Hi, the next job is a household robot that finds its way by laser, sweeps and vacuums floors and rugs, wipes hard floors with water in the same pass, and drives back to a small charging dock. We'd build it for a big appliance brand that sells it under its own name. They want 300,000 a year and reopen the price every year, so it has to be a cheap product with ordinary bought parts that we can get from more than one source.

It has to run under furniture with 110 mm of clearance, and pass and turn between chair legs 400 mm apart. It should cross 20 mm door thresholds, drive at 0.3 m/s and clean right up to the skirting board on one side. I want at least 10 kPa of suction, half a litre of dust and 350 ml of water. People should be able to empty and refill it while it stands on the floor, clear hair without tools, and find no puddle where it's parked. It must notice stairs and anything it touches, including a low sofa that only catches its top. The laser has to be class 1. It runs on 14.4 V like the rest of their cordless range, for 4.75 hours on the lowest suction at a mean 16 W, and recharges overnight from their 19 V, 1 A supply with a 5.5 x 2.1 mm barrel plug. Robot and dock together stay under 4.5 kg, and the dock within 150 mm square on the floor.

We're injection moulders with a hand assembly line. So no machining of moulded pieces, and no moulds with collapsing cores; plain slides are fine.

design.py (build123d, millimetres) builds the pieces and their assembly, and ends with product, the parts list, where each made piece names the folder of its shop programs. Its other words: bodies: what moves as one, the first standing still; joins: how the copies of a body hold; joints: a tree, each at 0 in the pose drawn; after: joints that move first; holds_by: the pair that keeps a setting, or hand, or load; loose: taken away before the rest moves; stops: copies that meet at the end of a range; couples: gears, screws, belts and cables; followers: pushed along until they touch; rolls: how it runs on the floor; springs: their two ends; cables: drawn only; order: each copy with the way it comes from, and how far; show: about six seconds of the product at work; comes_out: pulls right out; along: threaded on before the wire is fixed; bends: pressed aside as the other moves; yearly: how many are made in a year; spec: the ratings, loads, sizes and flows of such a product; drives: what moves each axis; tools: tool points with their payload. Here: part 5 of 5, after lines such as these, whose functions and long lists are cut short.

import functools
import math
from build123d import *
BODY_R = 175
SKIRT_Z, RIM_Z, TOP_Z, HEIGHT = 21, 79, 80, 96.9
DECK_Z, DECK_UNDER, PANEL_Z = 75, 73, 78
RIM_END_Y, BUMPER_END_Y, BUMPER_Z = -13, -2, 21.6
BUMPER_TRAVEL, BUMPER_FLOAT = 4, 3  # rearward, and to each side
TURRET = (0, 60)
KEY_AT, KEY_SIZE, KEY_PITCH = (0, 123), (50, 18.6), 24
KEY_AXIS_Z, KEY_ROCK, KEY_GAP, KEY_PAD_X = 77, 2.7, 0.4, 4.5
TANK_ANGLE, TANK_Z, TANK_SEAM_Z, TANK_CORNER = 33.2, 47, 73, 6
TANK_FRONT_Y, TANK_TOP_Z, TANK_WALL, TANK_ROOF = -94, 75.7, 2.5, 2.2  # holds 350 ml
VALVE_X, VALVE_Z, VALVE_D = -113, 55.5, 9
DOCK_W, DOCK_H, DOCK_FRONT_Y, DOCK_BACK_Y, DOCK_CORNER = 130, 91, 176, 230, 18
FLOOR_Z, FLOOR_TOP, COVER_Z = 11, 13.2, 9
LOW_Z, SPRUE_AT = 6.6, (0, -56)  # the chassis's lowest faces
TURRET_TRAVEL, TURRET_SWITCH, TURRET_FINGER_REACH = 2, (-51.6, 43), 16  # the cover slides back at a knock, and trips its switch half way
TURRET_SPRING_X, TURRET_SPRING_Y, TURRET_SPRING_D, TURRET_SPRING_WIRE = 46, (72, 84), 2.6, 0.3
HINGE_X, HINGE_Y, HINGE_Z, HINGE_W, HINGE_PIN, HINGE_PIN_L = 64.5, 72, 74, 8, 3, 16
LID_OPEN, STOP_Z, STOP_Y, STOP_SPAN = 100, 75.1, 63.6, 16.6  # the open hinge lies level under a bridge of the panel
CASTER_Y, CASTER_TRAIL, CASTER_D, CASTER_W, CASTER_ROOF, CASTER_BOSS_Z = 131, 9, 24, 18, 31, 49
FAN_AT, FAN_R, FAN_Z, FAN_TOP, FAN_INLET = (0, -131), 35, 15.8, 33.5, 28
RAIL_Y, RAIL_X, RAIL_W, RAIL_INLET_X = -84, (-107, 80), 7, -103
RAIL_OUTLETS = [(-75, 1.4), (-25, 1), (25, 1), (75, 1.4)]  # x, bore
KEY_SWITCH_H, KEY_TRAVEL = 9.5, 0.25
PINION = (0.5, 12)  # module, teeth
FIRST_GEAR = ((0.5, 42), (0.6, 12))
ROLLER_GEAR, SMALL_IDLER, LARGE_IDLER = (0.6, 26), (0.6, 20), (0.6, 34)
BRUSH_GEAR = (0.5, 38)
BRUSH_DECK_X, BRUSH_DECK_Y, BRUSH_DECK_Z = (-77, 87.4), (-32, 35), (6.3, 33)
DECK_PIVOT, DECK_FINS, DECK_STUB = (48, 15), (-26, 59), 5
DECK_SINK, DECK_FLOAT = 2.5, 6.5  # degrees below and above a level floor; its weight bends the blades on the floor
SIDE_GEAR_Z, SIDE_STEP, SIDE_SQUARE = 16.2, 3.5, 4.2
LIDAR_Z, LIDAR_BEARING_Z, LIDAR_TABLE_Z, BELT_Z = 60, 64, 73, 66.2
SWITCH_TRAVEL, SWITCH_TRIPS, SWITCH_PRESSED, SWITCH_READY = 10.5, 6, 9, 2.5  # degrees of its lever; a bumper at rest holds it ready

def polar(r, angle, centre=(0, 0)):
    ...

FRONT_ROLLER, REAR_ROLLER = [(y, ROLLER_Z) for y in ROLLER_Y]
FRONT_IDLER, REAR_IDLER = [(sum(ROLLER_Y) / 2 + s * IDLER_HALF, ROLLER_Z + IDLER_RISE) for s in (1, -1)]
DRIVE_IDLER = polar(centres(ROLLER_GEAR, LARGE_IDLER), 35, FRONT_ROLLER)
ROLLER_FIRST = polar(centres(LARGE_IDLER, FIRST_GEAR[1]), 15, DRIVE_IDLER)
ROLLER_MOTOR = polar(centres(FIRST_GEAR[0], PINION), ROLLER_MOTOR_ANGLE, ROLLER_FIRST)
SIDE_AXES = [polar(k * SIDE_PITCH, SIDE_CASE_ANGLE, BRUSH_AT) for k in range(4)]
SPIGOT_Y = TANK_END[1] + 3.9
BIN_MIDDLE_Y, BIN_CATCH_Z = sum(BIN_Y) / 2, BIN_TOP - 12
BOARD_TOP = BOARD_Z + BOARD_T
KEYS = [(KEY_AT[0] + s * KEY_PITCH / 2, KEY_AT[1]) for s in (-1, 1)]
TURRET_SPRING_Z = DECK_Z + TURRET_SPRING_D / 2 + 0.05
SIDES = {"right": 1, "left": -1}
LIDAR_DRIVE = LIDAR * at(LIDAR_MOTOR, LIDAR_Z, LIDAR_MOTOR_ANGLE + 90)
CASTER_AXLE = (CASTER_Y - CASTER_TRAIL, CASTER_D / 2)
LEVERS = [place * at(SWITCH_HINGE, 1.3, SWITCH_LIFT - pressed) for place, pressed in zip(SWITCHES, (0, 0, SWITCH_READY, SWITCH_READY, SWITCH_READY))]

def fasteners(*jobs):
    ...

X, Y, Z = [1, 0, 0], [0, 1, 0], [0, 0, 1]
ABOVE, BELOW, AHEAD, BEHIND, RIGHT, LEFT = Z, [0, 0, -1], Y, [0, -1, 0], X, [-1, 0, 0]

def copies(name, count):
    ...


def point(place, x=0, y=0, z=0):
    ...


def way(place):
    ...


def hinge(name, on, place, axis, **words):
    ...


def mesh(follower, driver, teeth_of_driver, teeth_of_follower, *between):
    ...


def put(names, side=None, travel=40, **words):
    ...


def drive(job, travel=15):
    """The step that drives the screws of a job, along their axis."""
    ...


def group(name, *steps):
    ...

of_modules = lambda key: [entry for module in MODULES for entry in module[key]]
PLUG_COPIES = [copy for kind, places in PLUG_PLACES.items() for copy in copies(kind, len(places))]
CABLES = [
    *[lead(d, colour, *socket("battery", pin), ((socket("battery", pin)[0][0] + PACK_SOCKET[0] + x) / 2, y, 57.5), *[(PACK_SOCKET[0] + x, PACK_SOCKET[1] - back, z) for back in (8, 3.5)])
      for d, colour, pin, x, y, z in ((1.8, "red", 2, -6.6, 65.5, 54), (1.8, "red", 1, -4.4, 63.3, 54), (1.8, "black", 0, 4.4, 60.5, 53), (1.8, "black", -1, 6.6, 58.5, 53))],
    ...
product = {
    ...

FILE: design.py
    "joins": of_modules("joins") + [
        ["Side window-1", "Bumper-1", "weld"], ["Front window-1", "Bumper-1", "weld"], ["Dock window-1", "Dock shell-1", "weld"],
        *[[copy, "Bumper-1", "glue"] for copy in copies("Bumper cushion", 2)],
        ["Tank top-1", "Tank-1", "weld"], ["Tank valve-1", "Tank-1", "glue"], ["Tank plug-1", "Tank top-1", "snap"],
        ["Tank-1", "Top shell-1", "snap"],
        ["Inlet hose-1", "Water spigot-1", "press"], ["Inlet hose-1", "Pump-1", "press"],
        ["Outlet hose-1", "Pump-1", "press"], ["Outlet hose-1", "Chassis-1", "press"], ["Water rail-1", "Chassis-1", "weld"],
        ["Mop holder-1", "Chassis-1", "snap"],
        *[[copy, seat, join] for copy in copies("Mop tape", 3) for seat, join in (("Mop holder-1", "glue"), ("Mop pad-1", "sew"))],  # for washing, the pad peels off between hooks and loops
        ["Caster stem-1", "Caster fork-1", "press"], ["Caster axle-1", "Caster fork-1", "snap"], ["Caster clip-1", "Caster stem-1", "snap"],
        *[[copy, "Chassis-1", "press"] for copy in copies("Caster bush", 2)],
        ["Brush guard-1", "Brush deck-1", "snap"], ["Scraper lip-1", "Brush guard-1", "glue"], ["Bellows-1", "Chassis-1", "press"],
        *[[copy, "Roller gear plate-1", "press"] for copy in copies("Roller bush", 2) + fasteners("roller pins")],
        ["Motor pinion-3", "Roller motor shaft-1", "press"], ["Front roller-1", "Roller core-1", "overmould"], ["Rear roller-1", "Roller core-2", "overmould"],
        *[[copy, "Front roller-1", "glue"] for copy in copies("Bristle strip", 3)], *[[f"Idle bush-{n}", f"Roller core-{n}", "press"] for n in (1, 2)],
        *[[copy, "Side gearcase-1", "press"] for copy in ["Side bush-1"] + fasteners("side pins")], ["Side pinion-1", "Side motor shaft-1", "press"],
        *[["Side brush-1", copy, "overmould"] for copy in copies("Bristle tuft", 3)], ["Side brush-1", "Side output gear-1", "snap"],
        ["Lidar bearing inner ring-1", "Lidar base-1", "glue"], ["Lidar bearing outer ring-1", "Lidar turntable-1", "glue"],
        ["Lidar pulley-1", "Lidar motor shaft-1", "press"],
        ["Bin cover-1", "Dust bin-1", "snap"], ["Bin seal-1", "Bin cover-1", "glue"], ["Filter-1", "Dust bin-1", "press"],
        ["Fan seat-1", "Chassis-1", "glue"], ["Filter gasket-1", "Fan duct-1", "glue"], ["Fan gasket-1", "Fan-1", "glue"], ["Exhaust foam-1", "Chassis-1", "glue"],
        *[[copy, seat, "glue"] for copy, seat in zip(copies("Magnet", 6), ("Top shell-1", "Top shell-1", "Lid-1", "Lid-1", "Dust bin-1", "Mop holder-1"))],
        *[[copy, "Main board-1", "solder"] for copy in PLUG_COPIES + copies("Key switch", 2)],
        *[[copy, "Top shell-1", "glue"] for copy in copies("Key pad", 2)], *[[copy, "Dock base-1", "glue"] for copy in copies("Dock foot", 4)]],
    "joints": of_modules("joints") + [
        hinge("caster", "chassis", (0, CASTER_Y, CASTER_ROOF), Z),
        hinge("caster wheel", "caster", (0, *CASTER_AXLE), X),
        hinge("brush deck", "chassis", (0, *DECK_PIVOT), LEFT, range=[-DECK_SINK, DECK_FLOAT], holds_by="load", lifted=True),  # the floor carries it
        *[hinge(name, "brush deck", (BRUSH_DECK_X[0], *p), X) for name, p in (
            ("front roller", FRONT_ROLLER), ("rear roller", REAR_ROLLER), ("front idler", FRONT_IDLER), ("rear idler", REAR_IDLER),
            ("large idler", DRIVE_IDLER), ("roller first gear", ROLLER_FIRST), ("roller rotor", ROLLER_MOTOR))],
        *[hinge(name, "chassis", (*p, SIDE_GEAR_Z), Z) for name, p in zip(("side brush", "side second gear", "side first gear", "side rotor"), SIDE_AXES)],
        hinge("lidar", "chassis", (*TURRET, LIDAR_BEARING_Z), Z),
        hinge("lidar rotor", "chassis", point(LIDAR_DRIVE), Z),
        hinge("fan", "chassis", (*FAN_AT, FAN_Z), Z),
        hinge("lid", "chassis", (0, HINGE_Y, HINGE_Z), LEFT, range=[0, LID_OPEN], holds_by="hand"),
        {"name": "bin", "type": "slide", "on": "chassis", "moves": "bin", "at": [0, BIN_MIDDLE_Y, FLOOR_TOP], "axis": Z, "range": [0, 70], "comes_out": True, "holds_by": "hand",
         "after": {"lid": LID_OPEN}},
        {"name": "dock", "type": "slide", "on": "chassis", "moves": "dock", "at": [0, DOCK_FRONT_Y, 0], "axis": Y, "range": [0, 300], "loose": True},
        {"name": "bumper", "type": "slide", "on": "chassis", "moves": "bumper", "at": [0, BODY_R, BUMPER_Z], "axis": BEHIND, "range": [0, BUMPER_TRAVEL]},
        {"name": "turret", "type": "slide", "on": "chassis", "moves": "turret", "at": [*TURRET, DECK_Z], "axis": BEHIND, "range": [0, TURRET_TRAVEL]},
        *[hinge(name, "chassis", point(place), way(place), range=[SWITCH_READY - SWITCH_TRAVEL, SWITCH_READY])
          for name, place in zip(("right bumper lever", "left bumper lever", "turret lever"), LEVERS[2:])],
        hinge("keys", "chassis", (*KEY_AT, KEY_AXIS_Z), Y, range=[-KEY_ROCK, KEY_ROCK]),
        *[{"name": name, "type": "slide", "on": "chassis", "moves": name, "at": [*p, BOARD_TOP], "axis": Z, "range": [-KEY_TRAVEL, 0]} for name, p in zip(("power button", "home button"), KEYS)]],
    "stops": of_modules("stops") + [
        {"joint": "brush deck", "at": -DECK_SINK, "between": ["Brush deck-1", "Bottom cover-1"]}, {"joint": "brush deck", "at": DECK_FLOAT, "between": ["Brush deck-1", "Chassis-1"]},
        {"joint": "bin", "at": 0, "between": ["Dust bin-1", "Chassis-1"]}, {"joint": "lid", "at": 0, "between": ["Lid-1", "Top shell-1"]}, {"joint": "lid", "at": LID_OPEN, "between": ["Lid hinge-1", "Front panel-1"]},
        *[{"joint": "bumper", "at": end, "between": ["Bumper strip-1", "Chassis-1"]} for end in (0, BUMPER_TRAVEL)],
        *[{"joint": "turret", "at": end, "between": ["Turret cover-1", "Top shell-1"]} for end in (0, TURRET_TRAVEL)]],
    "couples": of_modules("couples") + [
        mesh("large idler", "front roller", ROLLER_GEAR, LARGE_IDLER, "Large idler-1", "Roller gear-1"),
        mesh("roller first gear", "large idler", LARGE_IDLER, FIRST_GEAR[1], "First gear-3", "Large idler-1"),
        mesh("roller rotor", "roller first gear", FIRST_GEAR[0], PINION, "Motor pinion-3", "First gear-3"),
        mesh("front idler", "front roller", ROLLER_GEAR, SMALL_IDLER, "Small idler-1", "Roller gear-1"),
        mesh("rear idler", "front idler", SMALL_IDLER, SMALL_IDLER, "Small idler-2", "Small idler-1"),
        mesh("rear roller", "rear idler", SMALL_IDLER, ROLLER_GEAR, "Roller gear-2", "Small idler-2"),
        mesh("side second gear", "side brush", BRUSH_GEAR, PINION, "Side gear-1", "Side output gear-1"),
        mesh("side first gear", "side second gear", BRUSH_GEAR, PINION, "Side gear-2", "Side gear-1"),
        mesh("side rotor", "side first gear", BRUSH_GEAR, PINION, "Side pinion-1", "Side gear-2"),
        {"follows": "lidar rotor", "drive": "lidar", "between": ["Lidar pulley-1", "Lidar turntable-1"], "belt": "Lidar belt-1"}],
    "followers": of_modules("followers")
    + [{"joint": f"{side} bumper lever", "between": [f"Microswitch lever-{n}", "Bumper-1"], "toward": 1} for side, n in zip(SIDES, (3, 4))]
    + [{"joint": "turret lever", "between": ["Microswitch lever-5", "Turret cover-1"], "toward": 1}]
    + [{"joint": name, "between": [f"Key button-{n}", "Key cap-1"], "toward": 1} for name, n in (("power button", 1), ("home button", 2))],
    "springs": of_modules("springs") + [
        {"copy": f"Turret spring-{n}", **{end: [body, [s * TURRET_SPRING_X, y, TURRET_SPRING_Z]] for end, body, y in zip(("from", "to"), ("chassis", "turret"), TURRET_SPRING_Y)}}
        for n, s in ((1, 1), (2, -1))],
    "bends": [["Bumper spring-1", "Bumper-1"], ["Bumper cushion-1", "Right wheel housing-1"], ["Bumper cushion-2", "Left wheel housing-1"], ["Bellows-1", "Brush deck-1"],
              *[[copy, "Key cap-1"] for copy in copies("Key pad", 2)]],
    "drives": of_modules("drives") + [
        {"joint": "front roller", "by": ["Roller motor-1", "Roller motor shaft-1"], "rated": 0.075, "peak": 0.2, "speed": 1200 * 6},
        {"joint": "side brush", "by": ["Side motor-1", "Side motor shaft-1"], "rated": 0.045, "peak": 0.12, "speed": 200 * 6},
        {"joint": "lidar", "by": ["Lidar motor-1", "Lidar motor shaft-1"], "rated": 0.0025, "peak": 0.005, "speed": 300 * 6},
        {"joint": "fan", "by": ["Fan-1", "Impeller-1"], "rated": 0.012, "peak": 0.016, "speed": 35000 * 6}],
    "tools": [{"on": "Tank-1", "at": [0, (TANK_FRONT_Y - BODY_R) / 2, (TANK_Z + TANK_SEAM_Z) / 2], "payload_kg": 0.35}],  # its water
    "rolls": {"along": Y, "wheels": [["right wheel", "Tyre-1"], ["left wheel", "Tyre-2"], ["caster wheel", "Caster wheel-1"]]},
    "cables": CABLES,
    "order": of_modules("order") + [
        group("front roller", put("Roller core-1"), put("Front roller-1", in_place="poured"), *[put(f"Bristle strip-{k + 1}", [0, *polar(1, 120 * k)], 10) for k in range(3)],
              put("Idle bush-1", RIGHT, 12), put("Roller cap-1", RIGHT, 12)),
        group("rear roller", put("Roller core-2"), put("Rear roller-1", in_place="poured"), put("Idle bush-2", RIGHT, 12), put("Roller cap-2", RIGHT, 12)),
        group("roller drive",
              put("Roller gear plate-1"), put(copies("Roller bush", 2), LEFT, 10), put(fasteners("roller pins"), LEFT, 20), put(["Roller motor-1", "Roller motor shaft-1"], RIGHT, 20),
              drive("roller motor"), put("Motor pinion-3", LEFT, 20), put("First gear-3", LEFT, 20), put(copies("Roller gear", 2), LEFT, 25), put("Large idler-1", LEFT, 20),
              put("Small idler-1", LEFT, 20), put("Small idler-2", LEFT, 20), put("Roller gearcase-1", LEFT, 20), drive("roller gearcase")),
        group("brush deck", put("Brush deck-1"), put("@front roller", BELOW), put("@rear roller", BELOW), put("@roller drive", LEFT, 60), drive("gear plate")),
        group("guard", put("Brush guard-1"), put("Scraper lip-1", BELOW, 10)),
        group("side motor", put("Side gear cover-1"), put(["Side motor-1", "Side motor shaft-1"], ABOVE, 15), drive("side motor"), put("Side pinion-1", BELOW, 15)),
        group("side gears", put("Side gearcase-1"), put("Side bush-1", BELOW, 10), put(fasteners("side pins"), ABOVE, 20), put("Side output gear-1", ABOVE, 25),
              put("Side gear-1", ABOVE, 20), put("Side gear-2", ABOVE, 20)),
        group("side brush", put(copies("Bristle tuft", 3)), put("Side brush-1", in_place="poured")),
        group("caster wheel", put("Caster wheel-1"), put("Caster axle-1", RIGHT)),
        group("caster", put("Caster fork-1"), put("Caster stem-1", BELOW, 35), put("@caster wheel", BELOW, 25), put("Caster clip-1", ABOVE, 8)),
        group("lidar head", put("Lidar turntable-1"), put("Lidar head-1", ABOVE, 10), drive("lidar head")),

        group("lidar", put("Lidar base-1"), put(["Lidar motor-1", "Lidar motor shaft-1"], BELOW, 15), drive("lidar motor"), put("Lidar pulley-1", ABOVE, 10), put("Lidar link-1", BELOW, 20), drive("lidar link"),
              put(["Lidar bearing inner ring-1", "Lidar bearing outer ring-1"], ABOVE, 15), put("@lidar head", ABOVE, 15), put("Lidar belt-1", in_place="wound")),
        group("main board", put("Main board-1"), put(PLUG_COPIES, ABOVE, 10), *[put([f"Key switch-{n}", f"Key button-{n}"], ABOVE, 10) for n in (1, 2)]),
        group("duct", put("Fan duct-1"), put("Filter gasket-1", AHEAD, 10)),
        group("bin cover", put("Bin cover-1"), put("Bin seal-1", BELOW, 20)),
        group("bin", put("Dust bin-1"), put("Magnet-5", BELOW, 10), put("Filter-1", BEHIND, 15), put("@bin cover", ABOVE, 20)),
        group("lid", put("Lid-1"), put(["Magnet-3", "Magnet-4"], BELOW, 10), put(copies("Lid hinge", 2), BELOW, 15), drive("hinges")),
        group("top", put("Top shell-1"), put(["Magnet-1", "Magnet-2"], ABOVE, 10), put("Turret cover-1", ABOVE, 15), drive("turret cover"), put(copies("Turret spring", 2), ABOVE, 10),
              put(["Microswitch-5", "Microswitch lever-5"], BELOW, 15), drive("turret switch"), put(copies("Key pad", 2), ABOVE, 10), put("Key cap-1", ABOVE, 20),
              put("@lid", ABOVE, 45), put("Front panel-1", ABOVE, 30), drive("front panel")),
        group("bumper", put("Bumper-1"), put("Side window-1", LEFT, 15), put("Front window-1", BEHIND, 15), put("Bumper cushion-1", LEFT, 15), put("Bumper cushion-2", RIGHT, 15)),
        group("tank", put("Tank-1"), put("Tank valve-1", BEHIND, 8), put("Tank top-1", ABOVE, 10), put("Tank plug-1", ABOVE, 10)),
        group("mop", put("Mop holder-1"), put("Magnet-6", ABOVE, 10), put(copies("Mop tape", 3), BELOW, 10), put("Mop pad-1", BELOW, 10)),
        group("dock hood", put("Dock shell-1"), put("Dock window-1", BEHIND, 30)),
        group("dock", put("Dock base-1"), put(copies("Dock contact", 2), BELOW, 15), drive("dock contacts"), put("Dock board-1", ABOVE, 75), put("@dock hood", ABOVE, 90),
              drive("dock", 80), put(copies("Dock foot", 4), BELOW, 5)),
        put("Chassis-1"), put("Water rail-1", BELOW, 10), put(copies("Charging pad", 2), BELOW, 15), drive("charging pads"),
        put(copies("Cliff sensor", 4) + ["Carpet sensor-1"], ABOVE), drive("floor sensors"), put("Battery socket-1", ABOVE, 15), drive("battery socket"),
        put(copies("Presence sensor", 2), ABOVE, 70), drive("presence sensors"),
        put("Caster bush-1", BELOW, 30), put("Caster bush-2", ABOVE, 15), put("Bumper spring-1", ABOVE, 25), drive("bumper spring"),
        *[put(f"@{side} wheel module", ABOVE, 80) for side in SIDES], drive("wheel housings"),
        put("@side gears", ABOVE), put("@side motor", ABOVE), drive("side gearcase"),
        *[put([f"Microswitch-{n}", f"Microswitch lever-{n}"], ABOVE, 15) for n in (3, 4)], drive("bumper switches"), put("Wall sensor-1", ABOVE), drive("wall sensor"), put("Speaker-1", ABOVE), drive("speaker"),
        put("Pump-1", ABOVE), drive("pump"), put("Water spigot-1", ABOVE), drive("spigot"), put("Inlet hose-1", AHEAD, 8), put("Outlet hose-1", ABOVE, 25),
        put("Fan seat-1", ABOVE), put(["Fan-1", "Impeller-1"], ABOVE, 70), drive("fan"), put("Fan gasket-1", ABOVE), put("@duct", ABOVE, 60), drive("duct"),
        put("Exhaust foam-1", ABOVE), put("@brush deck", BELOW, 65), put("Bellows-1", ABOVE), put("@main board", ABOVE, 25), put("Board cover-1", ABOVE, 15), drive("board"), put("@lidar", ABOVE), drive("lidar"),
        put("@bin", ABOVE, 70), put("@top", ABOVE, 80), drive("top shell", 55), put("@bumper", AHEAD, 180), put("Bumper strip-1", BELOW, 25), drive("bumper strip"),
        put("Battery-1", BELOW, 45), put("Bottom cover-1", BELOW, 20), drive("bottom cover"), put("@guard", BELOW, 25),
        put("@caster", BELOW, 50), put("Felt seal-1", BELOW, 10), put("@side brush", BELOW, 15), put("@tank", BEHIND, 100), put("@mop", BELOW, 25), put("@dock", AHEAD, 90)],
    "show": [
        {"move": {"lid": LID_OPEN}, "seconds": 0.7}, {"move": {"bin": 45}, "seconds": 0.4}, {"move": {"bin": 0}, "seconds": 0.4}, {"move": {"lid": 0}, "seconds": 0.6},
        {"move": {"keys": -KEY_ROCK}, "seconds": 0.15}, {"move": {"keys": 0}, "seconds": 0.15},
        {"move": {"roll": -300, "dock": 300, "lidar": 720, "side brush": 720, "front roller": -1440, "fan": 3600}, "seconds": 2, "steady": True},
        {"move": {"roll": -100, "dock": 100, "lidar": 1260, "side brush": 1260, "front roller": -2520, "fan": 6300, "brush deck": DECK_FLOAT}, "seconds": 1.5, "steady": True},
        {"move": {"bumper": BUMPER_TRAVEL, "turret": TURRET_TRAVEL, "brush deck": 0}, "seconds": 0.3},
        {"move": {"bumper": 0, "turret": 0, "roll": -160, "dock": 160, "lidar": 1440, "side brush": 1440, "front roller": -2880, "fan": 7200}, "seconds": 0.6}],
    "spec": {
        "size": [None, None, HEIGHT], "volts": 14.4, "watts": 16, "run_hours": 4.75,  # the mean draw at lowest suction; 85 W at the highest
        "grams": 3510 + 370,  # the robot, dry, and its dock
        "flows": [{"of": "water", "bar": 0.2, "in": [VALVE_X, SPIGOT_Y - 9, VALVE_Z], "out": [RAIL_OUTLETS[0][0], RAIL_Y, LOW_Z + 0.5], "bore": 1}]},
}
